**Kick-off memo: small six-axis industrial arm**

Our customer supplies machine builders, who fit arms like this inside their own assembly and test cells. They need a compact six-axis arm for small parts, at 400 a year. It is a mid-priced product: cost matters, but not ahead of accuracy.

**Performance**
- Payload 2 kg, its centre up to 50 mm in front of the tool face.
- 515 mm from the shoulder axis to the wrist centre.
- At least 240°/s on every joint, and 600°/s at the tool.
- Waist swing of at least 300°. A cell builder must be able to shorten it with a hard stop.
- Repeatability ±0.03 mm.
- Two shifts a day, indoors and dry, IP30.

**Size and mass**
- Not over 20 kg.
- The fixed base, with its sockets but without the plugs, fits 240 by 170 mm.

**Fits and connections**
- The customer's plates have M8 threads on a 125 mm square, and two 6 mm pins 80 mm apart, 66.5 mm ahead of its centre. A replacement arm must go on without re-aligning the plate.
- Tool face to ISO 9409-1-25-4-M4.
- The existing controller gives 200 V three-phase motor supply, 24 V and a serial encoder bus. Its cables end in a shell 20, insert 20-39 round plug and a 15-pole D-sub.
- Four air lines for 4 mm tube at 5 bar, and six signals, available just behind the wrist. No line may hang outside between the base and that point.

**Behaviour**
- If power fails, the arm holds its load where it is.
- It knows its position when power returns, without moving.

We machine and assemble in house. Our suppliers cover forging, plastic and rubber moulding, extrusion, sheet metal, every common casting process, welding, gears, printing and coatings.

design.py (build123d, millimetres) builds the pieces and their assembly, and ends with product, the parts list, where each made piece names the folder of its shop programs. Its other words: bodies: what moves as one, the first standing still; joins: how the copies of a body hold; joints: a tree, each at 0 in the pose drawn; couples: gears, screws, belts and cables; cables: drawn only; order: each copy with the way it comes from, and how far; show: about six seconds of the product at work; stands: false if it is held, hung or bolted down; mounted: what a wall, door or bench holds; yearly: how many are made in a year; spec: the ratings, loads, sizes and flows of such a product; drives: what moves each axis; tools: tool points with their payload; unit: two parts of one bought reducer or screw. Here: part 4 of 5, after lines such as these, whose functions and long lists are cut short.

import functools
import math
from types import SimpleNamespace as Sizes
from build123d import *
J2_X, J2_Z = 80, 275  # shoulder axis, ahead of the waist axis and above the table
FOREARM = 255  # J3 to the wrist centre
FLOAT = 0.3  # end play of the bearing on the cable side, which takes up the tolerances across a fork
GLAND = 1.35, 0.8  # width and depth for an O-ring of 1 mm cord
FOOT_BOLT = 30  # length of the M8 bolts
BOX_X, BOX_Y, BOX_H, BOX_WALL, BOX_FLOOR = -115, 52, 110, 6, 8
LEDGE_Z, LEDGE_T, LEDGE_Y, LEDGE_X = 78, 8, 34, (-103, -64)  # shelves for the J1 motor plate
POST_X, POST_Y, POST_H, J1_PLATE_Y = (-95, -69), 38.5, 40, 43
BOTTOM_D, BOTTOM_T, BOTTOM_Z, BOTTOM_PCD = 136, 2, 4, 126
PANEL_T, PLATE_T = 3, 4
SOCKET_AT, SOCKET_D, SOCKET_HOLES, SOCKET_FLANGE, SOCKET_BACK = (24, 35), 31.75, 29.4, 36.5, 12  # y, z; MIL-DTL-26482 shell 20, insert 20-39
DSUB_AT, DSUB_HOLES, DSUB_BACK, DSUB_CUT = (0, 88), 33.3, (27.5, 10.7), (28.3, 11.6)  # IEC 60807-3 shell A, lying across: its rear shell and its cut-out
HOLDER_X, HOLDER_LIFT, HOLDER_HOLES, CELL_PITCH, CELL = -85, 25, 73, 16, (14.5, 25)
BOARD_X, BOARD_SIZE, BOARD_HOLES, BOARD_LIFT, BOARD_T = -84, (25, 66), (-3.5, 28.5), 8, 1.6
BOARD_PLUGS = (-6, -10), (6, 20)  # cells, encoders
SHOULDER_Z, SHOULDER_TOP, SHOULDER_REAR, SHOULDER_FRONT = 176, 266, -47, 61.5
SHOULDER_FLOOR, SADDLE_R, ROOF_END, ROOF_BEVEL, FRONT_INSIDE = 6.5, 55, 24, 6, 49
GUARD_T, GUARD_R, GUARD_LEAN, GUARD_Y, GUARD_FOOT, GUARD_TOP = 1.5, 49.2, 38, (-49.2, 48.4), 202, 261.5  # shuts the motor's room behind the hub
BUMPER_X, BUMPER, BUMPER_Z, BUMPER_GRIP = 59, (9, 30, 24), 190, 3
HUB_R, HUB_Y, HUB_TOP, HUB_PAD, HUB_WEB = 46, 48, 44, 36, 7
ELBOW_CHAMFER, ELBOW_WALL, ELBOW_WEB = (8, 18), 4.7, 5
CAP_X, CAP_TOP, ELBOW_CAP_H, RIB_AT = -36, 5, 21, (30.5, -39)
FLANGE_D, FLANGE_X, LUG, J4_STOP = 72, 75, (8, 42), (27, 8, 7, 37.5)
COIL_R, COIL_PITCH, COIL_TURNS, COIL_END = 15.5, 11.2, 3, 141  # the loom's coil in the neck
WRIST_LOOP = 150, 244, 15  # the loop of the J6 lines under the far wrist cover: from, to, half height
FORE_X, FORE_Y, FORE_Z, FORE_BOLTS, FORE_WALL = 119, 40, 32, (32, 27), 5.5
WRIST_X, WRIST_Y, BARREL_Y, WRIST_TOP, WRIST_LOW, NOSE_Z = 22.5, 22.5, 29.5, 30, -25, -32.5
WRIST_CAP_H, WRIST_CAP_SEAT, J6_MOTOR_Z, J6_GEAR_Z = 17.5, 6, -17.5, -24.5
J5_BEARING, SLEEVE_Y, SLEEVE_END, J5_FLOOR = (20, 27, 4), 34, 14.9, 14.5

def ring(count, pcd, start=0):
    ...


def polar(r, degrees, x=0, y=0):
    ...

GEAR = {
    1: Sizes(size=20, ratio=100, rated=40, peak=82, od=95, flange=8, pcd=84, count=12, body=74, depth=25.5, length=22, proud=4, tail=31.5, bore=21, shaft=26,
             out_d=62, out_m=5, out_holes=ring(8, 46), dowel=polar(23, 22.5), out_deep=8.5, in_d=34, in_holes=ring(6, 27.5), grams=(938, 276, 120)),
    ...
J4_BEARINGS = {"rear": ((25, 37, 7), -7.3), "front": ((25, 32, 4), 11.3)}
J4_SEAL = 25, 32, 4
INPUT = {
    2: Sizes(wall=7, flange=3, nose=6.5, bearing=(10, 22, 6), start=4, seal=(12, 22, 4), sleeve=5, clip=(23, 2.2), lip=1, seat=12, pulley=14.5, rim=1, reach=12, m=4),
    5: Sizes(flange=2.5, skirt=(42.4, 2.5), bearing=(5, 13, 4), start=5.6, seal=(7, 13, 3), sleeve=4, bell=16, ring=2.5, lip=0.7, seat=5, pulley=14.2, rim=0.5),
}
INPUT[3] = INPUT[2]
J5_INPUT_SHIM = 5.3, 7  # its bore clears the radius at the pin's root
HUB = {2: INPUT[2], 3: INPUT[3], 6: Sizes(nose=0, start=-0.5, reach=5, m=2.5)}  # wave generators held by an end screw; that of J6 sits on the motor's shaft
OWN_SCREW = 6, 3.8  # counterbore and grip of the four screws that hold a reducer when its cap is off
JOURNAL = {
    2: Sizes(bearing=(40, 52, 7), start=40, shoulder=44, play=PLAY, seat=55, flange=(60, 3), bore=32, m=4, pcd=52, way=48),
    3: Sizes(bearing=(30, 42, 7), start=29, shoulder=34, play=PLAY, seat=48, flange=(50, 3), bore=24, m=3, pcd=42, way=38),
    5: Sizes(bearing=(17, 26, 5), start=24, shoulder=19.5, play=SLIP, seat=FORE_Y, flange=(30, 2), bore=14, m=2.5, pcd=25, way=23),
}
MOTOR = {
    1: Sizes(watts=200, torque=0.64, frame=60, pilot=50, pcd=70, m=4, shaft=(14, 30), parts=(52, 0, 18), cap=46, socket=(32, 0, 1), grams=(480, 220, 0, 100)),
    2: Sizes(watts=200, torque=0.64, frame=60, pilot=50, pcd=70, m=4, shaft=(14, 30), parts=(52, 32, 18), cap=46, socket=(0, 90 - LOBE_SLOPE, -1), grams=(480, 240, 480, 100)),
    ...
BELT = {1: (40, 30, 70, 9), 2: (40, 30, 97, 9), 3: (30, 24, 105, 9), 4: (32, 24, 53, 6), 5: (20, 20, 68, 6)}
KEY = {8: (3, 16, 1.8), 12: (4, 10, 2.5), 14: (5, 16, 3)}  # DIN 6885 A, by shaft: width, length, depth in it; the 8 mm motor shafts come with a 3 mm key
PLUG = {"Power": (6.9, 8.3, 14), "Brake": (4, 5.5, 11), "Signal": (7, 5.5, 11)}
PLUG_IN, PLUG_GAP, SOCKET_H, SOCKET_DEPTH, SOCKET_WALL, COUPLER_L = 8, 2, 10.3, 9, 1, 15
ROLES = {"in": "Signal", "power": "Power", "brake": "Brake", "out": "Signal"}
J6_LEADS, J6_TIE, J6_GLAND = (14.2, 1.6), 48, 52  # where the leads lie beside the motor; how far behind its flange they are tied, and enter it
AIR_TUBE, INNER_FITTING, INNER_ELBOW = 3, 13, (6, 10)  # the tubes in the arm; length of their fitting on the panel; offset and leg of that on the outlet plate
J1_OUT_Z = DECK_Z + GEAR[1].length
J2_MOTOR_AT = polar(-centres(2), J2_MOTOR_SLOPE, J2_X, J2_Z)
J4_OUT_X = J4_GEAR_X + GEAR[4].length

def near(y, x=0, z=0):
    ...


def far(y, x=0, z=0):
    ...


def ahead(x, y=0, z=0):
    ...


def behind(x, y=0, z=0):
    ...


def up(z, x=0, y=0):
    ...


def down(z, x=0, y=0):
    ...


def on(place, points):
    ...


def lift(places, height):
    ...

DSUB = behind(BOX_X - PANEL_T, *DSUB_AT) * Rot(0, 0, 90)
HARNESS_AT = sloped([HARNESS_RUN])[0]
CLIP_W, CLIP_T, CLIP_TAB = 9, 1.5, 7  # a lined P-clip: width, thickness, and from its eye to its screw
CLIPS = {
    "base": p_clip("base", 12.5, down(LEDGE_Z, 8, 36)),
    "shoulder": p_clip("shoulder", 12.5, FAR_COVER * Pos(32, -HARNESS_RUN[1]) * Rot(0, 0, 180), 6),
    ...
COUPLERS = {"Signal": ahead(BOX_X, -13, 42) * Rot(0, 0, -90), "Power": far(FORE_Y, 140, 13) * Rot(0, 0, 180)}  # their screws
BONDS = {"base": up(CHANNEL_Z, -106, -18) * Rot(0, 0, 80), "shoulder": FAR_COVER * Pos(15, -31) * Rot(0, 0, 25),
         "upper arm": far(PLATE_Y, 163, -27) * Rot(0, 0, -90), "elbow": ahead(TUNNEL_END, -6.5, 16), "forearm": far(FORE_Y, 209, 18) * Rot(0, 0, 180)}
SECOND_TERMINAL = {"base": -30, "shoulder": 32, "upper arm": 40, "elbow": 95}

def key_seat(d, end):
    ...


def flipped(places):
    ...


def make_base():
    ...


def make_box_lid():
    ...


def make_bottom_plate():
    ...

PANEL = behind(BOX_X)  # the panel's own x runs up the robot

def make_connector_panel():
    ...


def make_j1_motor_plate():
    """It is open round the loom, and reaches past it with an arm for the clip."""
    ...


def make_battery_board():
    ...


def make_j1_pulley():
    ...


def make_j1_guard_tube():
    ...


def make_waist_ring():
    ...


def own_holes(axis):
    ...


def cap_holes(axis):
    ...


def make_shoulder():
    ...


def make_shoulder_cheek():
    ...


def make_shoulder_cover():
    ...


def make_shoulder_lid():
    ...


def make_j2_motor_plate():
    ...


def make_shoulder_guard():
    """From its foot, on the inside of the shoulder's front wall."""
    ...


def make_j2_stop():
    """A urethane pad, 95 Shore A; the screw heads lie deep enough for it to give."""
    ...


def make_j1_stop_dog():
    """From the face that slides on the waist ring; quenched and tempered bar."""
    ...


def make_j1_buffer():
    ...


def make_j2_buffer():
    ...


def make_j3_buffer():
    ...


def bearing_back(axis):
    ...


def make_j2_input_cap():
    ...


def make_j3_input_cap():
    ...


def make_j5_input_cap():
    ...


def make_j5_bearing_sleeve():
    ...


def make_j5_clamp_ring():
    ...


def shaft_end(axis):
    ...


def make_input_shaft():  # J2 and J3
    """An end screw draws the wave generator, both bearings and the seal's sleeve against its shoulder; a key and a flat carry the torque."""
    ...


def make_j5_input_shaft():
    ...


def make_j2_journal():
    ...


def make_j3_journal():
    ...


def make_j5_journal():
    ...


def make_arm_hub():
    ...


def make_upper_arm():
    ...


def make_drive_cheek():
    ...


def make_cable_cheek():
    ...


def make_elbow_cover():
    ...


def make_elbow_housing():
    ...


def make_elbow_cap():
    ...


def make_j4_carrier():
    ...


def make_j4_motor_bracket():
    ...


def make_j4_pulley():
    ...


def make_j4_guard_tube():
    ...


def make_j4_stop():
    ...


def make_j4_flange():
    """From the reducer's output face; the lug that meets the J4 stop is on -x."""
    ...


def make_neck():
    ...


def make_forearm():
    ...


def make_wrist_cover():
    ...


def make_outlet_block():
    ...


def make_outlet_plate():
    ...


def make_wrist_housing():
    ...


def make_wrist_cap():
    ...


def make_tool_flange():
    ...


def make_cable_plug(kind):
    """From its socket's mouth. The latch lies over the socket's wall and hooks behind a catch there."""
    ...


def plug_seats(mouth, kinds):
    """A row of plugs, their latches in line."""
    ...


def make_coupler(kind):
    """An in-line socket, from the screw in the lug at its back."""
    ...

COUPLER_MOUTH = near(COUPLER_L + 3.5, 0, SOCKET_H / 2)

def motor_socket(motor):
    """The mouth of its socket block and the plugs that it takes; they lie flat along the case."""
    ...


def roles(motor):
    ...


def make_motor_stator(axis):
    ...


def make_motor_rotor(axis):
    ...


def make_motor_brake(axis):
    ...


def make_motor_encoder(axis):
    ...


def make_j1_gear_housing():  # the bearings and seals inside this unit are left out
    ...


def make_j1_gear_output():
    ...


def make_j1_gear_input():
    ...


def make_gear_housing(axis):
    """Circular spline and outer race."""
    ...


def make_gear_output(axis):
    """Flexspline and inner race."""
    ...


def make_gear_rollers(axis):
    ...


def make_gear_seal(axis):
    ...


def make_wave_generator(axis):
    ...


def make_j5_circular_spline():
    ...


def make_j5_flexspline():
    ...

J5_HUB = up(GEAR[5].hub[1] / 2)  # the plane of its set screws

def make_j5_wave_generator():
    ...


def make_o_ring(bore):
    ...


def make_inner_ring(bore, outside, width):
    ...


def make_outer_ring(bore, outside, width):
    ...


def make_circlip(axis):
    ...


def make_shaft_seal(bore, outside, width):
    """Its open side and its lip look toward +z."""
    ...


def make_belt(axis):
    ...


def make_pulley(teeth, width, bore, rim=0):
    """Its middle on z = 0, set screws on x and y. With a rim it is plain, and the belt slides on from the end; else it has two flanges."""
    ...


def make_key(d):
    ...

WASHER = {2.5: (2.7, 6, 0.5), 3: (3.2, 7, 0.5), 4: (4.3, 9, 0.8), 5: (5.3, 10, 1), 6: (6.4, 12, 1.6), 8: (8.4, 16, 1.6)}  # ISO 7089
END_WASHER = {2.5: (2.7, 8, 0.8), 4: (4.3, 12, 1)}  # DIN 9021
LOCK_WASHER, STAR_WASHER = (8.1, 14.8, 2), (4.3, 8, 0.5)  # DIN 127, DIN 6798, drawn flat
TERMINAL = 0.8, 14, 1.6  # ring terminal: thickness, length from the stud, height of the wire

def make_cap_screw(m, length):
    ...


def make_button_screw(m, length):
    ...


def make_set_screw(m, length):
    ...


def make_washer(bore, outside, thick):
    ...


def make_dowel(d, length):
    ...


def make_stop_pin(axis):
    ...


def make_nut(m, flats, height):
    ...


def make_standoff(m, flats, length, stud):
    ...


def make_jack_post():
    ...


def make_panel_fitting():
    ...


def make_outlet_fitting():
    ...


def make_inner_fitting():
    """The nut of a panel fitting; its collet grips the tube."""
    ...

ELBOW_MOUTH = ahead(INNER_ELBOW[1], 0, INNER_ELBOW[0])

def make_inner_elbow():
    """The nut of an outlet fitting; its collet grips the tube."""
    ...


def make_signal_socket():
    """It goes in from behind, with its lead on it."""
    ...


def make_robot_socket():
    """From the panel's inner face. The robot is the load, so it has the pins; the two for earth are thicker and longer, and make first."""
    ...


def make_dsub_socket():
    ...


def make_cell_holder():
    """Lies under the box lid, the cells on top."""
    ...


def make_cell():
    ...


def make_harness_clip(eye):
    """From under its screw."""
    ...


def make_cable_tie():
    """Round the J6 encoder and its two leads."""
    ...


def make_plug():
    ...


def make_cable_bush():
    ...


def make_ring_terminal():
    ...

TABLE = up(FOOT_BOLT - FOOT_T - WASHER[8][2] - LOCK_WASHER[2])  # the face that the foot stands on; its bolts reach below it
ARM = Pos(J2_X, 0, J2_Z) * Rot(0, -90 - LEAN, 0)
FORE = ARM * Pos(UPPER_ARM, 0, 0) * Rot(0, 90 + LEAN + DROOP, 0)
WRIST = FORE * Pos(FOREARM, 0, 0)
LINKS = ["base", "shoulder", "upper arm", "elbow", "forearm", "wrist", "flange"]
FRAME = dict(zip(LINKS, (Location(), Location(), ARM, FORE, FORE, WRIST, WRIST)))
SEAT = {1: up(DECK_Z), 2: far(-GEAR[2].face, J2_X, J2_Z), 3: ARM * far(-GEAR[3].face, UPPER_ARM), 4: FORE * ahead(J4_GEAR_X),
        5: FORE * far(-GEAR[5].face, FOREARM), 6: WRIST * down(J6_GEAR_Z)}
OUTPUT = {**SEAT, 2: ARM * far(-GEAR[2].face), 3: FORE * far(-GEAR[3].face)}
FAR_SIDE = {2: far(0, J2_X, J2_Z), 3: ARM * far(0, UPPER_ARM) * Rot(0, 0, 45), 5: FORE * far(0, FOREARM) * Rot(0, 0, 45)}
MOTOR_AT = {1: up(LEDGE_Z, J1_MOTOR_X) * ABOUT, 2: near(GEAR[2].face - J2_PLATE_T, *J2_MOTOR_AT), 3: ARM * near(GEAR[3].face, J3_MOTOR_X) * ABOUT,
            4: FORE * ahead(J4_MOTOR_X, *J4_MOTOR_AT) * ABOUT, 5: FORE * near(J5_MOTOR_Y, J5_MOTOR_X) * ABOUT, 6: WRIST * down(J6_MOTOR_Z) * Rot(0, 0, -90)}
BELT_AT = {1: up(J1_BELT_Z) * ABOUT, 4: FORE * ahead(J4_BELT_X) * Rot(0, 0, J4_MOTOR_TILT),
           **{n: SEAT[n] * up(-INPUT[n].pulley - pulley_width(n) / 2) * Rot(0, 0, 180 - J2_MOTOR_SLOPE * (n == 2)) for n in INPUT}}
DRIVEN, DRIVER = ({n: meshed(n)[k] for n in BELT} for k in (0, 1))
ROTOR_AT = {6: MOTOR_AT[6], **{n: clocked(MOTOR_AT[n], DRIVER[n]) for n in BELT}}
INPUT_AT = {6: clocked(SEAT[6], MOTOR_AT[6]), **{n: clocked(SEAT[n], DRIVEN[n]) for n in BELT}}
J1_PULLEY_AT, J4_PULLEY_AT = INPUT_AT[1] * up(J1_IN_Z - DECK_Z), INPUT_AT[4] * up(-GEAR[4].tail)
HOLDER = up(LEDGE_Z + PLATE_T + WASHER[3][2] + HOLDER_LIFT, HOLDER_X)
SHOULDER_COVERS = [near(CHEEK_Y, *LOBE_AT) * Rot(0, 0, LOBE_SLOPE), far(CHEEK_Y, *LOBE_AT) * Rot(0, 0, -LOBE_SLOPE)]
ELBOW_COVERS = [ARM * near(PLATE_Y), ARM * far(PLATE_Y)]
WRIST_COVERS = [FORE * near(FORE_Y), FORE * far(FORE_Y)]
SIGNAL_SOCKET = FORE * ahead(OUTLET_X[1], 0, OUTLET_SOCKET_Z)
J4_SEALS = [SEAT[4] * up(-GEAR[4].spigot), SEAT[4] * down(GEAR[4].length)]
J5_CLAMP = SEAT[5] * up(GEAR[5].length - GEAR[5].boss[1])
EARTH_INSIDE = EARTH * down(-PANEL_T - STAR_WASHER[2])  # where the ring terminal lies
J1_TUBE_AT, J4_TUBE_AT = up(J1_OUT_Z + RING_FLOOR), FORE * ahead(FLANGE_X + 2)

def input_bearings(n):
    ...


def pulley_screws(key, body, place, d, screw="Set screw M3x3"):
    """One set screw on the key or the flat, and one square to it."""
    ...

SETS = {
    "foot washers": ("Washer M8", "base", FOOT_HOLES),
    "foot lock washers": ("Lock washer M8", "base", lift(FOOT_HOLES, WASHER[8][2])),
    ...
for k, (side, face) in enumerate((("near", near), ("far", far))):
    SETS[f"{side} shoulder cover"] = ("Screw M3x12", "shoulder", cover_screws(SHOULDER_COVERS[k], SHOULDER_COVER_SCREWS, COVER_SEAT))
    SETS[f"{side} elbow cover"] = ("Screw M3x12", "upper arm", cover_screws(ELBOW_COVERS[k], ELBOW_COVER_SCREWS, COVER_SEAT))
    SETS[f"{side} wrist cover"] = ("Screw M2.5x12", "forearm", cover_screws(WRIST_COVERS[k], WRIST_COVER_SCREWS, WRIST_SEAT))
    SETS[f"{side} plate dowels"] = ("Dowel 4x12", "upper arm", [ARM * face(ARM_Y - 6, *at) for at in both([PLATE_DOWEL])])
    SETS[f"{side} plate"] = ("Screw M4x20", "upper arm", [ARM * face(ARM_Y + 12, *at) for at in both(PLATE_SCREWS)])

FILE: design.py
for n, web, output in ((2, HUB_WEB, "Screw M6x16"), (3, ELBOW_WEB, "Screw M5x12")):
    seats, m = on(OUTPUT[n] * up(GEAR[n].length + web), GEAR[n].out_holes), GEAR[n].out_m
    SETS[f"J{n} cap"] = ("Screw M3x16", LINKS[n - 1], lift(flipped(on(SEAT[n], cap_holes(n))), INPUT[n].wall + INPUT[n].flange))
    SETS[f"J{n} gear"] = ("Screw M3x10", LINKS[n - 1], lift(flipped(on(SEAT[n], own_holes(n))), OWN_SCREW[1]))
    SETS[f"J{n} input key"] = ("Key 4x10", f"J{n} input", [INPUT_AT[n] * key_seat(INPUT[n].seat, shaft_end(n))])
    SETS[f"J{n} output washers"] = (f"Washer M{m}", LINKS[n], seats)
    SETS[f"J{n} output"] = (output, LINKS[n], lift(seats, WASHER[m][2]))
for n, screw in ((2, "Screw M4x8"), (3, "Screw M3x10"), (5, "Button screw M2.5x6")):
    SETS[f"J{n} journal"] = (screw, LINKS[n - 1], on(FAR_SIDE[n] * up(JOURNAL[n].seat + JOURNAL[n].flange[1]), ring(4, JOURNAL[n].pcd)))
    pulley_screws(f"J{n} pulley", f"J{n} input", DRIVEN[n], INPUT[n].seat)
pulley_screws("J5 hub", "J5 input", INPUT_AT[5] * J5_HUB, GEAR[5].shaft, "Set screw M2x3")
for n, hub in HUB.items():
    end, body = INPUT_AT[n] * up(hub.reach + 0.3), "J6 rotor" if n == 6 else f"J{n} input"
    SETS[f"J{n} end washer"] = ("Small end washer" if n > 3 else "End washer", body, [end])
    SETS[f"J{n} end"] = ("Screw M2.5x6" if n > 3 else "Screw M4x8", body, [end * up(END_WASHER[hub.m][2])])
for n in BELT:
    d, tip = MOTOR[n].shaft
    pulley_screws(f"J{n} motor pulley", f"J{n} rotor", DRIVER[n], d)
    if d in KEY:
        SETS[f"J{n} motor key"] = (f"Key {KEY[d][0]}x{KEY[d][1]}", f"J{n} rotor", [ROTOR_AT[n] * key_seat(d, tip)])
    mouth, kinds = motor_socket(MOTOR[n])
    for role, seat in zip(roles(MOTOR[n]), plug_seats(MOTOR_AT[n] * mouth, kinds)):
        SETS[f"J{n} {role} plug"] = (f"{ROLES[role]} plug", LINKS[n - 1], [seat])
for kind, link in (("Signal", "base"), ("Power", "forearm")):
    seat = FRAME[link] * COUPLERS[kind]
    SETS[f"{link} coupler"] = (f"{kind} coupler", link, [seat])
    SETS[f"{link} coupler screw"] = ("Button screw M3x5", link, [seat * up(CLIP_T)])
    SETS[f"{link} coupler plug"] = (f"{kind} plug", link, plug_seats(seat * COUPLER_MOUTH, [kind]))
for name, clip in CLIPS.items():
    seat = FRAME[clip.link] * clip.at
    if clip.post:
        SETS[f"{name} clip post"] = (f"Clip post {clip.post}", clip.link, [seat])
    SETS[f"{name} clip"] = (f"Harness clip {clip.bore}", clip.link, [seat * up(clip.post)])
    SETS[f"{name} clip screw"] = (f"Button screw M4x{6 if clip.post == 6 or name == 'base' else 8}", clip.link, [seat * up(clip.post + CLIP_T)])
for link, seat in BONDS.items():
    first = FRAME[link] * seat * up(STAR_WASHER[2])
    terminals = [first, *([first * up(TERMINAL[0]) * Rot(0, 0, SECOND_TERMINAL[link])] if link in SECOND_TERMINAL else [])]
    SETS[f"{link} bond washer"] = ("Star washer M4", link, [FRAME[link] * seat])
    SETS[f"{link} bond terminals"] = ("Ring terminal", link, terminals)
    SETS[f"{link} bond plain washer"] = ("Washer M4", link, [terminals[-1] * up(TERMINAL[0])])
    SETS[f"{link} bond"] = ("Button screw M4x8", link, [terminals[-1] * up(TERMINAL[0] + WASHER[4][2])])


def places(piece):
    return [place for name, _, spots in SETS.values() if name == piece for place in spots]


def copies(key):
    """The names of the copies in one set."""
    piece, first = SETS[key][0], 1
    for other, (name, _, spots) in SETS.items():
        if other == key:
            return [f"{piece}-{first + k}" for k in range(len(spots))]
        first += len(spots) * (name == piece)


if __name__ == "__main__":
    shoulder_cover, elbow_cover, wrist_cover, shaft = make_shoulder_cover(), make_elbow_cover(), make_wrist_cover(), make_input_shaft()
    inner, outer = ({n: make(*INPUT[n].bearing) for n in (2, 5)} for make in (make_inner_ring, make_outer_ring))
    circlip, seal, sleeve = make_circlip(2), make_shaft_seal(*INPUT[2].seal), make_washer(INPUT[2].bearing[0], INPUT[2].seal[0], INPUT[2].sleeve)
    j4_seal, j1_buffer, j3_buffer = make_shaft_seal(*J4_SEAL), make_j1_buffer(), make_j3_buffer()
    assembly = Compound(children=[
        TABLE * make_base(),  # Base-1
        TABLE * up(BOX_H) * make_box_lid(),  # Box lid-1
        TABLE * up(BOTTOM_Z - BOTTOM_T) * make_bottom_plate(),  # Bottom plate-1
        TABLE * PANEL * make_connector_panel(),  # Connector panel-1
        TABLE * behind(BOX_X, *SOCKET_AT) * make_robot_socket(),  # Robot socket-1
        TABLE * DSUB * make_dsub_socket(),  # D-sub socket-1
        TABLE * HOLDER * make_cell_holder(),  # Cell holder-1
        TABLE * up(LEDGE_Z + PLATE_T + BOARD_LIFT, BOARD_X) * make_battery_board(),  # Battery board-1
        TABLE * up(LEDGE_Z) * make_j1_motor_plate(),  # J1 motor plate-1
        TABLE * MOTOR_AT[1] * make_motor_stator(1),  # J1 motor stator-1
        TABLE * ROTOR_AT[1] * make_motor_rotor(1),  # J1 motor rotor-1
        TABLE * MOTOR_AT[1] * make_motor_encoder(1),  # J1 motor encoder-1
        TABLE * DRIVER[1] * make_pulley(BELT[1][1], BELT[1][3], MOTOR[1].shaft[0]),  # J1 motor pulley-1
        TABLE * BELT_AT[1] * make_belt(1),  # J1 belt-1
        TABLE * SEAT[1] * make_j1_gear_housing(),  # J1 gear housing-1
        TABLE * SEAT[1] * make_j1_gear_output(),  # J1 gear output-1
        TABLE * INPUT_AT[1] * make_j1_gear_input(),  # J1 gear input-1
        TABLE * J1_PULLEY_AT * make_j1_pulley(),  # J1 pulley-1
        TABLE * up(J1_OUT_Z) * make_waist_ring(),  # Waist ring-1
        TABLE * J1_TUBE_AT * make_j1_guard_tube(),  # J1 guard tube-1
        TABLE * make_shoulder(),  # Shoulder-1
        TABLE * up(SHOULDER_Z) * make_j1_stop_dog(),  # J1 stop dog-1
        TABLE * make_shoulder_cheek(),  # Shoulder cheek-1
        TABLE * behind(SHOULDER_REAR) * make_shoulder_lid(),  # Shoulder lid-1
        *[TABLE * place * shoulder_cover for place in SHOULDER_COVERS],  # Shoulder cover
        TABLE * ahead(BUMPER_X, 0, BUMPER_Z) * make_j2_stop(),  # J2 stop-1
        TABLE * up(GUARD_FOOT, FRONT_INSIDE) * make_shoulder_guard(),  # Shoulder guard-1
        TABLE * far(-GEAR[2].face, *J2_MOTOR_AT) * make_j2_motor_plate(),  # J2 motor plate-1
        TABLE * MOTOR_AT[2] * make_motor_stator(2),  # J2 motor stator-1
        TABLE * ROTOR_AT[2] * make_motor_rotor(2),  # J2 motor rotor-1
        TABLE * MOTOR_AT[2] * make_motor_brake(2),  # J2 motor brake-1
        TABLE * MOTOR_AT[2] * make_motor_encoder(2),  # J2 motor encoder-1
        TABLE * DRIVER[2] * make_pulley(BELT[2][1], BELT[2][3], MOTOR[2].shaft[0]),  # J2 motor pulley-1
        TABLE * BELT_AT[2] * make_belt(2),  # J2 belt-1
        TABLE * SEAT[2] * make_gear_housing(2),  # J2 gear housing-1
        TABLE * SEAT[2] * make_gear_rollers(2),  # J2 gear rollers-1
        TABLE * SEAT[2] * make_gear_seal(2),  # J2 gear seal-1
        TABLE * OUTPUT[2] * make_gear_output(2),  # J2 gear output-1
        TABLE * INPUT_AT[2] * make_wave_generator(2),  # J2 wave generator-1
        TABLE * SEAT[2] * make_j2_input_cap(),  # J2 input cap-1
        TABLE * INPUT_AT[2] * shaft,  # Input shaft-1
        TABLE * SEAT[2] * up(INPUT[2].start) * circlip,  # Circlip-1
        TABLE * input_bearings(2)[0] * up(INPUT[2].bearing[2] + 0.5) * seal,  # Shaft seal-1
        TABLE * input_bearings(2)[0] * up(INPUT[2].bearing[2]) * sleeve,  # Seal sleeve-1
        TABLE * SEAT[2] * up(GLAND[1] / 2) * make_o_ring(GEAR[2].o_ring),  # J2 O-ring-1
        TABLE * SEAT[2] * up(GLAND[1] / 2 - INPUT[2].wall) * make_o_ring(GEAR[2].pilot),  # J2 cap O-ring-1
        TABLE * DRIVEN[2] * make_pulley(BELT[2][0], BELT[2][3], INPUT[2].seat, INPUT[2].rim),  # J2 pulley-1
        TABLE * FAR_SIDE[2] * up(JOURNAL[2].seat) * make_j2_journal(),  # J2 journal-1
        TABLE * FAR_SIDE[2] * up(JOURNAL[2].start) * make_inner_ring(*JOURNAL[2].bearing),  # J2 far bearing inner ring-1
        TABLE * FAR_SIDE[2] * up(JOURNAL[2].start) * make_outer_ring(*JOURNAL[2].bearing),  # J2 far bearing outer ring-1
        TABLE * ARM * make_arm_hub(),  # Arm hub-1
        TABLE * ARM * make_upper_arm(),  # Upper arm-1
        TABLE * ARM * make_drive_cheek(),  # Drive cheek-1
        TABLE * ARM * make_cable_cheek(),  # Cable cheek-1
        *[TABLE * place * elbow_cover for place in ELBOW_COVERS],  # Elbow cover
        TABLE * MOTOR_AT[3] * make_motor_stator(3),  # J3 motor stator-1
        TABLE * ROTOR_AT[3] * make_motor_rotor(3),  # J3 motor rotor-1
        TABLE * MOTOR_AT[3] * make_motor_brake(3),  # J3 motor brake-1
        TABLE * MOTOR_AT[3] * make_motor_encoder(3),  # J3 motor encoder-1
        TABLE * DRIVER[3] * make_pulley(BELT[3][1], BELT[3][3], MOTOR[3].shaft[0]),  # J3 motor pulley-1
        TABLE * BELT_AT[3] * make_belt(3),  # J3 belt-1
        TABLE * SEAT[3] * make_gear_housing(3),  # J3 gear housing-1
        TABLE * SEAT[3] * make_gear_rollers(3),  # J3 gear rollers-1
        TABLE * SEAT[3] * make_gear_seal(3),  # J3 gear seal-1
        TABLE * OUTPUT[3] * make_gear_output(3),  # J3 gear output-1
        TABLE * INPUT_AT[3] * make_wave_generator(3),  # J3 wave generator-1
        TABLE * SEAT[3] * make_j3_input_cap(),  # J3 input cap-1
        TABLE * INPUT_AT[3] * shaft,  # Input shaft-2
        TABLE * SEAT[3] * up(INPUT[3].start) * circlip,  # Circlip-2
        TABLE * input_bearings(3)[0] * up(INPUT[3].bearing[2] + 0.5) * seal,  # Shaft seal-2
        TABLE * input_bearings(3)[0] * up(INPUT[3].bearing[2]) * sleeve,  # Seal sleeve-2
        TABLE * SEAT[3] * up(GLAND[1] / 2) * make_o_ring(GEAR[3].o_ring),  # J3 O-ring-1
        TABLE * SEAT[3] * up(GLAND[1] / 2 - INPUT[3].wall) * make_o_ring(GEAR[3].pilot),  # J3 cap O-ring-1
        TABLE * DRIVEN[3] * make_pulley(BELT[3][0], BELT[3][3], INPUT[3].seat, INPUT[3].rim),  # J3 pulley-1
        TABLE * FAR_SIDE[3] * up(JOURNAL[3].seat) * make_j3_journal(),  # J3 journal-1
        TABLE * FAR_SIDE[3] * up(JOURNAL[3].start) * make_inner_ring(*JOURNAL[3].bearing),  # J3 far bearing inner ring-1
        TABLE * FAR_SIDE[3] * up(JOURNAL[3].start) * make_outer_ring(*JOURNAL[3].bearing),  # J3 far bearing outer ring-1
        TABLE * FORE * make_elbow_housing(),  # Elbow housing-1
        TABLE * FORE * behind(CAP_X) * make_elbow_cap(),  # Elbow cap-1
        TABLE * FORE * make_j4_carrier(),  # J4 carrier-1
        TABLE * FORE * make_j4_motor_bracket(),  # J4 motor bracket-1
        TABLE * SEAT[4] * up(0, J4_STOP[3] + J4_STOP[2] / 2) * make_j4_stop(),  # J4 stop-1
        TABLE * MOTOR_AT[4] * make_motor_stator(4),  # J4 motor stator-1
        TABLE * ROTOR_AT[4] * make_motor_rotor(4),  # J4 motor rotor-1
        TABLE * MOTOR_AT[4] * make_motor_encoder(4),  # J4 motor encoder-1
        TABLE * DRIVER[4] * make_pulley(BELT[4][1], BELT[4][3], MOTOR[4].shaft[0]),  # J4 motor pulley-1
        TABLE * BELT_AT[4] * make_belt(4),  # J4 belt-1
        TABLE * SEAT[4] * make_gear_housing(4),  # J4 gear housing-1
        TABLE * SEAT[4] * make_gear_rollers(4),  # J4 gear rollers-1
        TABLE * SEAT[4] * make_gear_seal(4),  # J4 gear seal-1
        TABLE * OUTPUT[4] * make_gear_output(4),  # J4 gear output-1
        TABLE * INPUT_AT[4] * make_wave_generator(4),  # J4 wave generator-1
        TABLE * SEAT[4] * up(J4_BEARINGS["rear"][1]) * make_inner_ring(*J4_BEARINGS["rear"][0]),  # J4 rear bearing inner ring-1
        TABLE * SEAT[4] * up(J4_BEARINGS["rear"][1]) * make_outer_ring(*J4_BEARINGS["rear"][0]),  # J4 rear bearing outer ring-1
        TABLE * SEAT[4] * up(J4_BEARINGS["front"][1]) * make_inner_ring(*J4_BEARINGS["front"][0]),  # J4 front bearing inner ring-1
        TABLE * SEAT[4] * up(J4_BEARINGS["front"][1]) * make_outer_ring(*J4_BEARINGS["front"][0]),  # J4 front bearing outer ring-1
        *[TABLE * place * j4_seal for place in J4_SEALS],  # J4 shaft seal
        TABLE * J4_PULLEY_AT * make_j4_pulley(),  # J4 pulley-1
        TABLE * FORE * ahead(J4_OUT_X) * make_j4_flange(),  # J4 flange-1
        TABLE * J4_TUBE_AT * make_j4_guard_tube(),  # J4 guard tube-1
        TABLE * FORE * ahead(FLANGE_X) * make_neck(),  # Neck-1
        TABLE * FORE * make_forearm(),  # Forearm-1
        TABLE * FORE * make_outlet_block(),  # Outlet block-1
        TABLE * FORE * make_outlet_plate(),  # Outlet plate-1
        TABLE * SIGNAL_SOCKET * make_signal_socket(),  # Signal socket-1
        TABLE * SIGNAL_SOCKET * make_washer(6, 8, 4),  # Socket nut-1
        *[TABLE * place * wrist_cover for place in WRIST_COVERS],  # Wrist cover
        TABLE * MOTOR_AT[5] * make_motor_stator(5),  # J5 motor stator-1
        TABLE * ROTOR_AT[5] * make_motor_rotor(5),  # J5 motor rotor-1
        TABLE * MOTOR_AT[5] * make_motor_brake(5),  # J5 motor brake-1
        TABLE * MOTOR_AT[5] * make_motor_encoder(5),  # J5 motor encoder-1
        TABLE * DRIVER[5] * make_pulley(BELT[5][1], BELT[5][3], MOTOR[5].shaft[0]),  # J5 motor pulley-1
        TABLE * BELT_AT[5] * make_belt(5),  # J5 belt-1
        TABLE * SEAT[5] * make_j5_circular_spline(),  # J5 circular spline-1
        TABLE * OUTPUT[5] * make_j5_flexspline(),  # J5 flexspline-1
        TABLE * INPUT_AT[5] * make_j5_wave_generator(),  # J5 wave generator-1
        TABLE * J5_CLAMP * make_j5_clamp_ring(),  # J5 clamp ring-1
        TABLE * input_bearings(5)[1] * up(INPUT[5].bearing[2]) * make_washer(*J5_INPUT_SHIM, FLOAT),  # J5 input shim-1
        TABLE * WRIST * far(-SLEEVE_Y) * make_j5_bearing_sleeve(),  # J5 bearing sleeve-1
        TABLE * WRIST * near(SLEEVE_END) * make_inner_ring(*J5_BEARING),  # J5 near bearing inner ring-1
        TABLE * WRIST * near(SLEEVE_END) * make_outer_ring(*J5_BEARING),  # J5 near bearing outer ring-1
        TABLE * SEAT[5] * make_j5_input_cap(),  # J5 input cap-1
        TABLE * INPUT_AT[5] * make_j5_input_shaft(),  # J5 input shaft-1
        TABLE * input_bearings(5)[0] * up(INPUT[5].bearing[2] + 0.5) * make_shaft_seal(*INPUT[5].seal),  # J5 shaft seal-1
        TABLE * input_bearings(5)[0] * up(INPUT[5].bearing[2]) * make_washer(INPUT[5].bearing[0], INPUT[5].seal[0], INPUT[5].sleeve),  # J5 seal sleeve-1
        TABLE * SEAT[5] * up(-INPUT[5].pulley) * make_washer(INPUT[5].bearing[0], INPUT[5].seal[0], INPUT[5].pulley + bearing_back(5)),  # J5 spacer-1
        TABLE * DRIVEN[5] * make_pulley(BELT[5][0], BELT[5][3], INPUT[5].seat, INPUT[5].rim),  # J5 pulley-1
        TABLE * FAR_SIDE[5] * up(JOURNAL[5].seat) * make_j5_journal(),  # J5 journal-1
        TABLE * FAR_SIDE[5] * up(JOURNAL[5].start + JOURNAL[5].bearing[2]) * make_washer(JOURNAL[5].bearing[0], 19, FLOAT),  # J5 shim-1
        TABLE * FAR_SIDE[5] * up(JOURNAL[5].start) * make_inner_ring(*JOURNAL[5].bearing),  # J5 far bearing inner ring-1
        TABLE * FAR_SIDE[5] * up(JOURNAL[5].start) * make_outer_ring(*JOURNAL[5].bearing),  # J5 far bearing outer ring-1
        TABLE * FAR_SIDE[5] * up(JOURNAL[5].seat + JOURNAL[5].flange[1]) * make_cable_bush(),  # Cable bush-1
        TABLE * WRIST * make_wrist_housing(),  # Wrist housing-1
        TABLE * WRIST * up(WRIST_TOP) * make_wrist_cap(),  # Wrist cap-1
        TABLE * MOTOR_AT[6] * make_motor_stator(6),  # J6 motor stator-1
        TABLE * ROTOR_AT[6] * make_motor_rotor(6),  # J6 motor rotor-1
        TABLE * MOTOR_AT[6] * make_motor_encoder(6),  # J6 motor encoder-1
        TABLE * MOTOR_AT[6] * down(-J6_TIE) * make_cable_tie(),  # Cable tie-1
        TABLE * SEAT[6] * make_gear_housing(6),  # J6 gear housing-1
        TABLE * SEAT[6] * make_gear_rollers(6),  # J6 gear rollers-1
        TABLE * SEAT[6] * make_gear_seal(6),  # J6 gear seal-1
        TABLE * OUTPUT[6] * make_gear_output(6),  # J6 gear output-1
        TABLE * INPUT_AT[6] * make_wave_generator(6),  # J6 wave generator-1
        TABLE * SEAT[6] * up(GEAR[6].length) * make_tool_flange(),  # Tool flange-1
        *[TABLE * place * inner[2] for place in input_bearings(2) + input_bearings(3)],  # Bearing 6900 inner ring
        *[TABLE * place * inner[5] for place in input_bearings(5)],  # Bearing 695 inner ring
        *[TABLE * place * outer[2] for place in input_bearings(2) + input_bearings(3)],  # Bearing 6900 outer ring
        *[TABLE * place * outer[5] for place in input_bearings(5)],  # Bearing 695 outer ring
        *[TABLE * place * make_plug() for place in places("Access plug")],  # Access plug
        *[TABLE * place * make_cell() for place in places("Backup cell")],  # Backup cell
        *[TABLE * place * make_standoff(3, 5.5, BOARD_LIFT, 4) for place in places("Board post")],  # Board post
        *[TABLE * place * make_cable_plug("Brake") for place in places("Brake plug")],  # Brake plug
        *[TABLE * place * make_button_screw(2.5, 6) for place in places("Button screw M2.5x6")],  # Button screw M2.5x6
        *[TABLE * place * make_button_screw(3, 5) for place in places("Button screw M3x5")],  # Button screw M3x5
        *[TABLE * place * make_button_screw(3, 6) for place in places("Button screw M3x6")],  # Button screw M3x6
        *[TABLE * place * make_button_screw(3, 8) for place in places("Button screw M3x8")],  # Button screw M3x8
        *[TABLE * place * make_button_screw(3, 12) for place in places("Button screw M3x12")],  # Button screw M3x12
        *[TABLE * place * make_button_screw(4, 6) for place in places("Button screw M4x6")],  # Button screw M4x6
        *[TABLE * place * make_button_screw(4, 8) for place in places("Button screw M4x8")],  # Button screw M4x8
        *[TABLE * place * make_button_screw(4, 10) for place in places("Button screw M4x10")],  # Button screw M4x10
        *[TABLE * place * make_standoff(4, 7, 6, 6) for place in places("Clip post 6")],  # Clip post 6
        *[TABLE * place * make_standoff(4, 7, 25, 6) for place in places("Clip post 25")],  # Clip post 25
        *[TABLE * place * make_dowel(3, 10) for place in places("Dowel 3x10")],  # Dowel 3x10
        *[TABLE * place * make_dowel(4, 12) for place in places("Dowel 4x12")],  # Dowel 4x12
        *[TABLE * place * make_dowel(5, 10) for place in places("Dowel 5x10")],  # Dowel 5x10
        *[TABLE * place * make_washer(*END_WASHER[4]) for place in places("End washer")],  # End washer
        *[TABLE * place * make_cap_screw(8, FOOT_BOLT) for place in places("Foot bolt")],  # Foot bolt
        *[TABLE * place * make_harness_clip(5) for place in places("Harness clip 5")],  # Harness clip 5
        *[TABLE * place * make_harness_clip(6) for place in places("Harness clip 6")],  # Harness clip 6
        *[TABLE * place * make_harness_clip(10) for place in places("Harness clip 10")],  # Harness clip 10
        *[TABLE * place * make_harness_clip(11.5) for place in places("Harness clip 11.5")],  # Harness clip 11.5
        *[TABLE * place * make_harness_clip(12.5) for place in places("Harness clip 12.5")],  # Harness clip 12.5
        *[TABLE * place * make_standoff(3, 5.5, HOLDER_LIFT, 4) for place in places("Holder post")],  # Holder post
        *[TABLE * place * make_inner_elbow() for place in places("Inner elbow")],  # Inner elbow
        *[TABLE * place * make_inner_fitting() for place in places("Inner fitting")],  # Inner fitting
        *[TABLE * place * j1_buffer for place in places("J1 buffer")],  # J1 buffer
        *[TABLE * place * make_stop_pin(1) for place in places("J1 stop pin")],  # J1 stop pin
        *[TABLE * place * make_j2_buffer() for place in places("J2 buffer")],  # J2 buffer
        *[TABLE * place * make_stop_pin(2) for place in places("J2 stop pin")],  # J2 stop pin
        *[TABLE * place * j3_buffer for place in places("J3 buffer")],  # J3 buffer
        *[TABLE * place * make_stop_pin(3) for place in places("J3 stop pin")],  # J3 stop pin
        *[TABLE * place * make_jack_post() for place in places("Jack post")],  # Jack post
        *[TABLE * place * make_key(8) for place in places("Key 3x16")],  # Key 3x16
        *[TABLE * place * make_key(12) for place in places("Key 4x10")],  # Key 4x10
        *[TABLE * place * make_key(14) for place in places("Key 5x16")],  # Key 5x16
        *[TABLE * place * make_standoff(4, 7, POST_H, 12) for place in places("Lid post")],  # Lid post
        *[TABLE * place * make_washer(*LOCK_WASHER) for place in places("Lock washer M8")],  # Lock washer M8
        *[TABLE * place * make_nut(4, 7, 3.2) for place in places("Nut M4")],  # Nut M4
        *[TABLE * place * make_outlet_fitting() for place in places("Outlet fitting")],  # Outlet fitting
        *[TABLE * place * make_panel_fitting() for place in places("Panel fitting")],  # Panel fitting
        *[TABLE * place * make_coupler("Power") for place in places("Power coupler")],  # Power coupler
        *[TABLE * place * make_cable_plug("Power") for place in places("Power plug")],  # Power plug
        *[TABLE * place * make_ring_terminal() for place in places("Ring terminal")],  # Ring terminal
        *[TABLE * place * make_cap_screw(2, 10) for place in places("Screw M2x10")],  # Screw M2x10
        *[TABLE * place * make_cap_screw(2.5, 6) for place in places("Screw M2.5x6")],  # Screw M2.5x6
        *[TABLE * place * make_cap_screw(2.5, 8) for place in places("Screw M2.5x8")],  # Screw M2.5x8
        *[TABLE * place * make_cap_screw(2.5, 10) for place in places("Screw M2.5x10")],  # Screw M2.5x10
        *[TABLE * place * make_cap_screw(2.5, 12) for place in places("Screw M2.5x12")],  # Screw M2.5x12
        *[TABLE * place * make_cap_screw(2.5, 20) for place in places("Screw M2.5x20")],  # Screw M2.5x20
        *[TABLE * place * make_cap_screw(2.5, 30) for place in places("Screw M2.5x30")],  # Screw M2.5x30
        *[TABLE * place * make_cap_screw(3, 6) for place in places("Screw M3x6")],  # Screw M3x6
        *[TABLE * place * make_cap_screw(3, 8) for place in places("Screw M3x8")],  # Screw M3x8
        *[TABLE * place * make_cap_screw(3, 10) for place in places("Screw M3x10")],  # Screw M3x10
        *[TABLE * place * make_cap_screw(3, 12) for place in places("Screw M3x12")],  # Screw M3x12
        *[TABLE * place * make_cap_screw(3, 14) for place in places("Screw M3x14")],  # Screw M3x14
        *[TABLE * place * make_cap_screw(3, 16) for place in places("Screw M3x16")],  # Screw M3x16
        *[TABLE * place * make_cap_screw(4, 8) for place in places("Screw M4x8")],  # Screw M4x8
        *[TABLE * place * make_cap_screw(4, 10) for place in places("Screw M4x10")],  # Screw M4x10
        *[TABLE * place * make_cap_screw(4, 12) for place in places("Screw M4x12")],  # Screw M4x12
        *[TABLE * place * make_cap_screw(4, 20) for place in places("Screw M4x20")],  # Screw M4x20
        *[TABLE * place * make_cap_screw(5, 12) for place in places("Screw M5x12")],  # Screw M5x12
        *[TABLE * place * make_cap_screw(5, 14) for place in places("Screw M5x14")],  # Screw M5x14
        *[TABLE * place * make_cap_screw(5, 16) for place in places("Screw M5x16")],  # Screw M5x16
        *[TABLE * place * make_cap_screw(6, 16) for place in places("Screw M6x16")],  # Screw M6x16
        *[TABLE * place * make_cap_screw(6, 20) for place in places("Screw M6x20")],  # Screw M6x20
        *[TABLE * place * make_set_screw(2, 3) for place in places("Set screw M2x3")],  # Set screw M2x3
        *[TABLE * place * make_set_screw(3, 3) for place in places("Set screw M3x3")],  # Set screw M3x3
        *[TABLE * place * make_set_screw(3, 4) for place in places("Set screw M3x4")],  # Set screw M3x4
        *[TABLE * place * make_coupler("Signal") for place in places("Signal coupler")],  # Signal coupler
        *[TABLE * place * make_cable_plug("Signal") for place in places("Signal plug")],  # Signal plug
        *[TABLE * place * make_washer(*END_WASHER[2.5]) for place in places("Small end washer")],  # Small end washer

        *[TABLE * place * make_washer(*STAR_WASHER) for place in places("Star washer M4")],  # Star washer M4
        *[TABLE * place * make_washer(*WASHER[2.5]) for place in places("Washer M2.5")],  # Washer M2.5
        *[TABLE * place * make_washer(*WASHER[3]) for place in places("Washer M3")],  # Washer M3
        *[TABLE * place * make_washer(*WASHER[4]) for place in places("Washer M4")],  # Washer M4
        *[TABLE * place * make_washer(*WASHER[5]) for place in places("Washer M5")],  # Washer M5
        *[TABLE * place * make_washer(*WASHER[6]) for place in places("Washer M6")],  # Washer M6
        *[TABLE * place * make_washer(*WASHER[8]) for place in places("Washer M8")],  # Washer M8
    ])


# ---------------------------------------------------------------- harness
def numbers(vector):
    return [round(v, 3) for v in vector]


def point(frame, x=0, y=0, z=0):
    return (frame * Pos(x, y, z)).position


# The lines of the loom: diameter, finish, and lane in the bundle, which is 13.1 across at J1, 12 at J2, 11.8 at J3 and 10.6 at J4
LINES = {"air 1": (AIR_TUBE, "blue plastic", -1.4, 3.6), "air 2": (AIR_TUBE, "blue plastic", 1.2, -3.6), "air 3": (AIR_TUBE, "blue plastic", 0.8, -0.6),
         "air 4": (AIR_TUBE, "blue plastic", -1.8, -3), "lead 1": (3.2, "black rubber"), "lead 2": (3.2, "black rubber", 6.3, -0.6), "lead 3": (2.8, "black rubber", 3.8, 4.1),
         "lead 4": (2.8, "black rubber", 1.1, 5.2), "lead 5": (2.8, "black rubber", 3.5, -1.8), "lead 6": (2.8, "black rubber", 1.3, 2.3),
         "brake 2": (1.8, "black plastic", 5.5, -3.7), "brake 3": (1.8, "black plastic", 5.5, 2.6), "brake 5": (1.8, "black plastic", -1, 1.1),
         "bus": (3.4, "grey plastic", -3.4, -0.1), "tool": (2.7, "grey plastic", 3.8, 1), "earth": (1.8, "green plastic", -3.6, 2.5),
         "plus": (1.2, "red plastic"), "minus": (1.2, "black plastic")}
MIDDLE = {"base": (1.5, 0.1), "shoulder": (1.5, 0.1), "upper arm": (0.9, 0.6), "elbow": (0.6, 0.7), "forearm": (0, 0)}  # of the lanes that each link's clip holds
WIRE_END = ahead(TERMINAL[1], 0, TERMINAL[2])  # of a ring terminal
BEND = 3.1  # radius of a single line, in diameters


def corner(link, *at, r=19):
    return link, point(FRAME[link], *at), r


def before_clip(name, distance, r=19):
    return corner(CLIPS[name].link, *point(CLIPS[name].eye, distance), r=r)


COVER_Y, LOOP_Y = CLIPS["shoulder"].eye.position.Y, CLIPS["upper arm"].eye.position.Y
# The bundle's straights, each from its first corner: a loop round the column, the waist, the far shoulder cover, the hub, a loop under the far elbow cover,
# the elbow, and a heat-set coil in the neck
TRUNK = {
    "box": before_clip("base", -40), "column": before_clip("base", 36), "round": corner("base", 44, -36, 85), "down": corner("base", 0, -44, 65),
    "under": corner("base", 0, -38, 16), "waist": corner("base", 0, 0, 16), "floor": corner("shoulder", 0, 0, 180), "cheek": corner("shoulder", 32, 22, 199),
    "cover": corner("shoulder", HARNESS_AT[0], COVER_Y, HARNESS_AT[1]), "boss": before_clip("shoulder", -30), "hub": corner("shoulder", J2_X, COVER_Y, J2_Z),
    "arm": corner("upper arm", 0, 14), "window": corner("upper arm", 115, 14), "plate": before_clip("upper arm", 20, 17), "turn": corner("upper arm", 232, LOOP_Y, 12, r=16),
    "back": corner("upper arm", 232, 66, -20, r=16), "bay": corner("upper arm", 178, 57, -20, r=16), "out": corner("upper arm", 178, 56, 15.5, r=16),
    "elbow": corner("elbow", 0, 58, r=16), "neck": corner("elbow", r=COIL_R), "mouth": corner("forearm", 79, r=14), "wind": corner("forearm", 102, 25.7, 18, r=14),
    "widen": corner("forearm", 106, -18, 13, r=14),
    **{f"coil {k}": corner("forearm", COIL_END - 2.5 - k * COIL_PITCH / 4, *polar(COIL_R * math.sqrt(2), 135 - 90 * k), r=COIL_R) for k in range(4 * COIL_TURNS - 1, 0, -1)},
    "drop": corner("forearm", COIL_END, -COIL_R, COIL_R, r=COIL_R), "end": corner("forearm", COIL_END, -COIL_R, -FORE_Z),
}


@functools.cache
def straights():
    """A frame at the start of each straight, carried round the corners without twist."""
    frames, across, before = {}, Vector(0, 1, 0), Vector(1, 0, 0)
    for (name, (_, here, _)), (_, there, _) in zip(TRUNK.items(), list(TRUNK.values())[1:]):
        onward = (there - here).normalized()
        mitre = (before + onward).normalized()
        across, before = across - mitre * 2 * across.dot(mitre), onward
        frames[name] = Plane(here, across, onward).location
    return frames


def bundled(line, first, start, last, end):
    """A line's corners in the bundle, from a distance along one straight to a distance along another: link, point, radius."""
    def lane(name, along=0):
        return point(frames[name], *[a - b for a, b in zip(LINES[line][2:], MIDDLE[TRUNK[name][0]])], along)

    names, frames = list(TRUNK), straights()
    stations = [(TRUNK[first][0], lane(first, start), 0)]
    for before, name in zip(names[names.index(first):], names[names.index(first) + 1:names.index(last) + 1]):
        (link, middle, radius), into, out = TRUNK[name], frames[before].z_axis.direction, frames[name].z_axis.direction
        shift = (middle - lane(name)).dot(into) / (1 + into.dot(out))
        stations.append((link, lane(name) + out * shift, radius - shift / math.tan(math.radians(into.get_angle(out)) / 2)))
    return [*stations, (TRUNK[last][0], lane(last, end), 0)]


def via(link, *points):
    return [corner(link, *at, r=0) for at in points]


def clipped(name, across, start, end):
    """Through a small clip, beside its middle."""
    return via(CLIPS[name].link, *[point(CLIPS[name].eye, x, across) for x in (start, end)])


def wrist_loop(side, start):
    """One of the two J6 leads, from the motor through the journal and round the loop to their clip."""
    (rear, front, half), (y, beside) = WRIST_LOOP, J6_LEADS
    s, gland = side * beside, J6_MOTOR_Z + J6_GLAND
    loop = [(front + s, 49, -half - s), (front + s, 51, half + s), (rear - s, 57, half + s), (rear - s, 59, -half - s), (225, 57, -half - s), (FOREARM + s, 56, -s)]
    return [*clipped("forearm pair", -1.4 * side, start, -8), *via("forearm", *loop), *via("wrist", (s, y, 0), (s, y, gland))][::-1]


def out_of(link, place, straight):
    """A line leaves its plug or terminal straight."""
    return [(link, point(place, z=z), 0) for z in (0, straight)]


def from_plug(key, straight):
    piece, link, (seat,) = SETS[f"{key} plug"]
    return out_of(link, seat * up(PLUG[piece.split()[0]][2] - PLUG_IN), straight)


def from_coupler(link, straight):
    return out_of(link, SETS[f"{link} coupler plug"][2][0] * down(-COUPLER_L), straight)


def from_bond(link, k, straight):
    return out_of(link, SETS[f"{link} bond terminals"][2][k] * WIRE_END, straight)


def from_socket(y, z, straight):
    return out_of("base", ahead(BOX_X + SOCKET_BACK, SOCKET_AT[0] + y, SOCKET_AT[1] + z), straight)


def from_dsub(y, straight):
    return out_of("base", ahead(BOX_X - PANEL_T + 7, DSUB_AT[0] + y, DSUB_AT[1]), straight)


def from_panel(k, straight):
    return out_of("base", SETS["inner fittings"][2][k] * up(INNER_FITTING - 7), straight)


def from_outlet(k, straight):
    """k: an air port, or 4 for the signal socket."""
    return out_of("forearm", SETS["inner elbows"][2][k] * ELBOW_MOUTH * up(-7) if k < 4 else SIGNAL_SOCKET * down(-7), straight)


def laid(line, start, *legs):
    """One cable: straights between its stations, every corner rounded. Its last leg is the one out of its far plug."""
    (d, finish), through = LINES[line][:2], []
    stations = [*start, *[station for leg in legs[:-1] for station in leg], *legs[-1][::-1]]
    for k, (link, here, radius) in enumerate(stations):
        into, out = ((stations[b][1] - stations[a][1]).normalized() for a, b in ((max(k - 1, 0), max(k, 1)), (min(k, len(stations) - 2), min(k + 1, len(stations) - 1))))
        here, radius, half = here + TABLE.position, radius or BEND * d, math.radians(into.get_angle(out)) / 2
        if half < 0.03:
            through.append([link, numbers(here), numbers(out)])
            continue
        lead, middle = radius * math.tan(half), here + (out - into).normalized() * radius * (1 / math.cos(half) - 1)
        through += [[link, numbers(here - into * lead), numbers(into)], [link, numbers(middle), numbers((into + out).normalized())], [link, numbers(here + out * lead), numbers(out)]]
    return {"d": d, "finish": finish, "through": [a for k, a in enumerate(through) if k in (0, len(through) - 1) or min(math.dist(a[1], b[1]) for b in (through[0], through[k + 1])) > 0.5]}


def harness():
    board, end = LEDGE_Z + PLATE_T + BOARD_LIFT + BOARD_T, HOLDER_X - CELL[1] / 2 - 1.2
    (cell_x, cell_y), (out_x, out_y) = [(BOARD_X + x, y) for x, y in BOARD_PLUGS]
    high, low = HOLDER.position.Z + 5, HOLDER.position.Z - 4.5
    return [
        # Motor leads and brake pairs
        laid("lead 1", from_socket(-9, 6, 8), via("base", (-86, 13, 15), (-71, 38, 44)), from_plug("J1 power", 8)),
        laid("lead 2", from_socket(9, 4, 4), via("base", (-62, 43, 51)), bundled("lead 2", "box", 30, "cover", 50), via("shoulder", (76, 81, 261)), from_plug("J2 power", 3)),
        laid("lead 3", from_socket(9, -4, 9), via("base", (-16, 40, 78)), bundled("lead 3", "box", 34, "plate", 34), via("upper arm", (157, 74, 6)),
             from_plug("J3 power", 17)),
        laid("lead 4", from_socket(4, 8, 5), bundled("lead 4", "box", -14, "elbow", 64), via("elbow", (-60, -19, -6)), from_plug("J4 power", 8)),
        laid("lead 5", from_socket(5, 0, 10), via("base", (-37, 40, 50)), bundled("lead 5", "box", 33, "drop", 33), via("forearm", (153, 5, -18)), from_plug("J5 power", 7)),
        laid("lead 6", from_socket(4, -8, 9), via("base", (-56, 41, 47)), bundled("lead 6", "box", 9, "drop", 31), via("forearm", (159, -18, -21), (161, 41, 12)),
             from_coupler("forearm", 19)),
        laid("lead 6", from_plug("forearm coupler", 11), wrist_loop(1, 16)),
        laid("brake 2", from_socket(0, 4, 2), via("base", (-27, 42, 56)), bundled("brake 2", "box", 34, "cover", 29), via("shoulder", (61, 78, 227)),
             from_plug("J2 brake", 36)),
        laid("brake 3", from_socket(0, 0, 7), via("base", (-59, 41, 54)), bundled("brake 3", "box", 28, "plate", 30), via("upper arm", (153, 70, 3)),
             from_plug("J3 brake", 12)),
        laid("brake 5", from_socket(0, -4, 4), via("base", (-80, 36, 51)), bundled("brake 5", "box", 7, "drop", 28), via("forearm", (148, -13, -27)),
             from_plug("J5 brake", 5)),
        # Encoder bus, from plug to plug
        laid("bus", from_dsub(3, 10), via("base", (-95, 20, 67)), from_plug("J1 in", 9)),
        laid("bus", from_plug("J1 out", 6), via("base", (-66, 34, 54)), bundled("bus", "box", 34, "cover", 54), via("shoulder", (52, 62, 269)), from_plug("J2 in", 3)),
        laid("bus", from_plug("J2 out", 5), via("shoulder", (11, 62, 246)), clipped("shoulder pair", -0.9, -7, 16), via("shoulder", (64, 63, 268)),
             bundled("bus", "hub", 25, "plate", 31), via("upper arm", (160, 52, 21)), from_plug("J3 in", 13)),
        laid("bus", from_plug("J3 out", 5), clipped("upper arm pair", -0.9, 8, -11), via("upper arm", (188, 59, 21)), bundled("bus", "plate", 97, "elbow", 49),
             via("elbow", (-29, -19, -24)), from_plug("J4 in", 24)),
        laid("bus", from_plug("J4 out", 17), via("elbow", (-41, 17, -5)), clipped("elbow pair", -0.9, 27, -26), via("elbow", (-3, -3, -12)),
             bundled("bus", "neck", 11, "drop", 33), via("forearm", (148, -1, -23)), from_plug("J5 in", 8)),
        laid("bus", from_plug("J5 out", 15), via("forearm", (167, 50, -5)), wrist_loop(-1, 6)),
        # Tool signals and air
        laid("tool", from_dsub(-6, 16), from_plug("base coupler", 4)),
        laid("tool", from_coupler("base", 7), via("base", (-83, 31, 21)), bundled("tool", "box", 26, "drop", 42), via("forearm", (158, -3, -12)), from_outlet(4, 16)),
        laid("air 1", from_panel(0, 15), via("base", (-72, 21, 18), (-42, 34, 25), (-13, 26, 69)), bundled("air 1", "box", 25, "drop", 40), via("forearm", (165, -22, -12)),
             from_outlet(0, 10)),
        laid("air 2", from_panel(1, 16), via("base", (-86, 33, 17)), bundled("air 2", "box", 33, "drop", 38), via("forearm", (152, 11, -13)), from_outlet(1, 26)),
        laid("air 3", from_panel(2, 18), via("base", (-103, 18, 109), (-25, 44, 71)), bundled("air 3", "box", 17, "drop", 35), via("forearm", (158, -1, -19)),
             from_outlet(2, 12)),
        laid("air 4", from_panel(3, 14), via("base", (-87, -3, 68), (-87, 9, 65), (-76, 33, 47)), bundled("air 4", "box", 34, "drop", 45), from_outlet(3, 38)),
        # Earth, from screw to screw
        laid("earth", from_socket(-10, -4, 13), out_of("base", EARTH_INSIDE * WIRE_END, 20)),
        laid("earth", from_socket(-8, -7, 9), from_bond("base", 0, 4)),
        laid("earth", from_bond("base", 1, 55), via("base", (-11, 28, 75)), bundled("earth", "box", 31, "cover", 34), via("shoulder", (29, 67, 257)),
             from_bond("shoulder", 0, 4)),
        laid("earth", from_bond("shoulder", 1, 3), via("shoulder", (20, 56, 248), (31, 67, 244), (13, 66, 235)), clipped("shoulder pair", 1.7, -14, 10),
             via("shoulder", (61, 67, 271)), bundled("earth", "hub", 28, "plate", 34), via("upper arm", (169, 48, 14)), from_bond("upper arm", 0, 2)),
        laid("earth", from_bond("upper arm", 1, 8), via("upper arm", (163, 54, -4), (181, 57, 15), (164, 66, 30)), clipped("upper arm pair", 1.7, 15, -6),
             bundled("earth", "plate", 84, "elbow", 46), from_bond("elbow", 0, 7)),
        laid("earth", from_bond("elbow", 1, 5), clipped("elbow pair", 1.7, 13, -11), via("elbow", (2, -4, -5)), bundled("earth", "neck", 17, "drop", 29),
             via("forearm", (133, -13, -20)), from_bond("forearm", 0, 21)),
        # From the cells to the battery board, and from there to the bus
        *[laid("plus" if y < cell_y + 4 else "minus", via("base", (end, y, high), (end - 5, y, high), (end - 5, y, low)), via("base", (cell_x, y, board), (cell_x, y, low)))
          for y in range(cell_y - 4, cell_y + 5, 2)],
        *[laid(line, via("base", (out_x, out_y + k, board), (out_x, out_y + k, low), (-104, 10 + k, low)), from_dsub(10 + k, 7)) for line, k in (("plus", -1), ("minus", 1))],
    ]


# ---------------------------------------------------------------- order of assembly
def way(frame, x=0, y=0, z=1):
    return numbers(point(frame, x, y, z) - frame.position)


def put(names, direction=None, travel=150):
    step = {"put": [names] if isinstance(names, str) else names}
    return {**step, "from": list(direction), "travel": travel} if direction else step


def fit(*keys, travel=150):
    """Sets of small parts, each along its own axis."""
    steps = []
    for key in keys:
        ways = [way(place) for place in SETS[key][2]]
        for direction in {tuple(w): 0 for w in ways}:
            steps.append(put([name for name, w in zip(copies(key), ways) if tuple(w) == direction], direction, travel))
    return steps


def sideways(key, rise, outward):
    """Small parts that come in from the side and then go down their holes."""
    return [{"put": [name], "path": [way(place, z=rise), numbers(outward(place) * 80)]} for name, place in zip(copies(key), SETS[key][2])]


def unit(kind, n):
    parts = {"motor": ["stator", "rotor", *(["brake"] if MOTOR[n].parts[1] else []), "encoder"],
             "gear": ["housing", "output", "input"] if n == 1 else ["housing", "output", "rollers", "seal"]}[kind]
    hollow = ["J4 wave generator-1", *rings("J4 rear bearing"), *rings("J4 front bearing"), "J4 shaft seal-1", "J4 shaft seal-2"]
    return [f"J{n} {kind} {part}-1" for part in parts] + hollow * ((kind, n) == ("gear", 4))


def rings(name, k=1):
    return [f"{name} inner ring-{k}", f"{name} outer ring-{k}"]


def keyed_motor(n, direction, travel=150):
    return [{"group": f"J{n} motor", "steps": [put(unit("motor", n)), *fit(f"J{n} motor key")]}, put(f"@J{n} motor", direction, travel)]


def motor_pulley(n):
    return [put(f"J{n} motor pulley-1", way(MOTOR_AT[n])), *fit(f"J{n} motor pulley first", f"J{n} motor pulley second")]


def bond(link):
    """The earth screw of a link, on a serrated washer that cuts through the paint; the terminals of the base come in from behind."""
    path = [[0, 0, 10], [-80, 0, 0]] if link == "base" else [way(FRAME[link] * BONDS[link], z=150)]
    return [*fit(f"{link} bond washer"), *[{"put": [name], "path": path} for name in copies(f"{link} bond terminals")], *fit(f"{link} bond plain washer", f"{link} bond")]


def clamped(*names, path=None):
    """Clips, each closed round its lines and screwed down."""
    return [step for name in names for step in (*(fit(f"{name} clip post") if CLIPS[name].post else []),
                                                *([{"put": copies(f"{name} clip"), "path": path}] if path else fit(f"{name} clip")), *fit(f"{name} clip screw"))]


def plugged(n, outward):
    return [step for role in roles(MOTOR[n]) for step in sideways(f"J{n} {role} plug", PLUG_IN + 1, lambda _: Vector(outward))]


def input_parts(n):
    """Seal, sleeve and shaft."""
    return [f"J5 {name.lower()}-1" if n == 5 else f"{name}-{n - 1}" for name in ("Shaft seal", "Seal sleeve", "Input shaft")]


def input_group(n):
    """Cap, bearings, seal, shaft, wave generator and pulley."""
    inward, outward, k, (seal, sleeve, shaft) = way(SEAT[n]), way(SEAT[n], z=-1), n - 1, input_parts(n)
    if n == 5:
        steps = [*[put(part, inward) for part in (rings("Bearing 695"), seal, sleeve)], put("@J5 shaft", inward), put("J5 spacer-1", outward)]
    else:
        stack = rings("Bearing 6900", 2 * k - 1), seal, sleeve, rings("Bearing 6900", 2 * k), f"Circlip-{k}", f"J{n} cap O-ring-1"
        steps = [*[put(part, inward) for part in stack], put(shaft, outward), put(f"J{n} wave generator-1", inward), *fit(f"J{n} end washer", f"J{n} end", f"J{n} input key")]
    return {"group": f"J{n} input", "steps": [put(f"J{n} input cap-1"), *steps, put(f"J{n} pulley-1", outward), *fit(f"J{n} pulley first", f"J{n} pulley second")]}
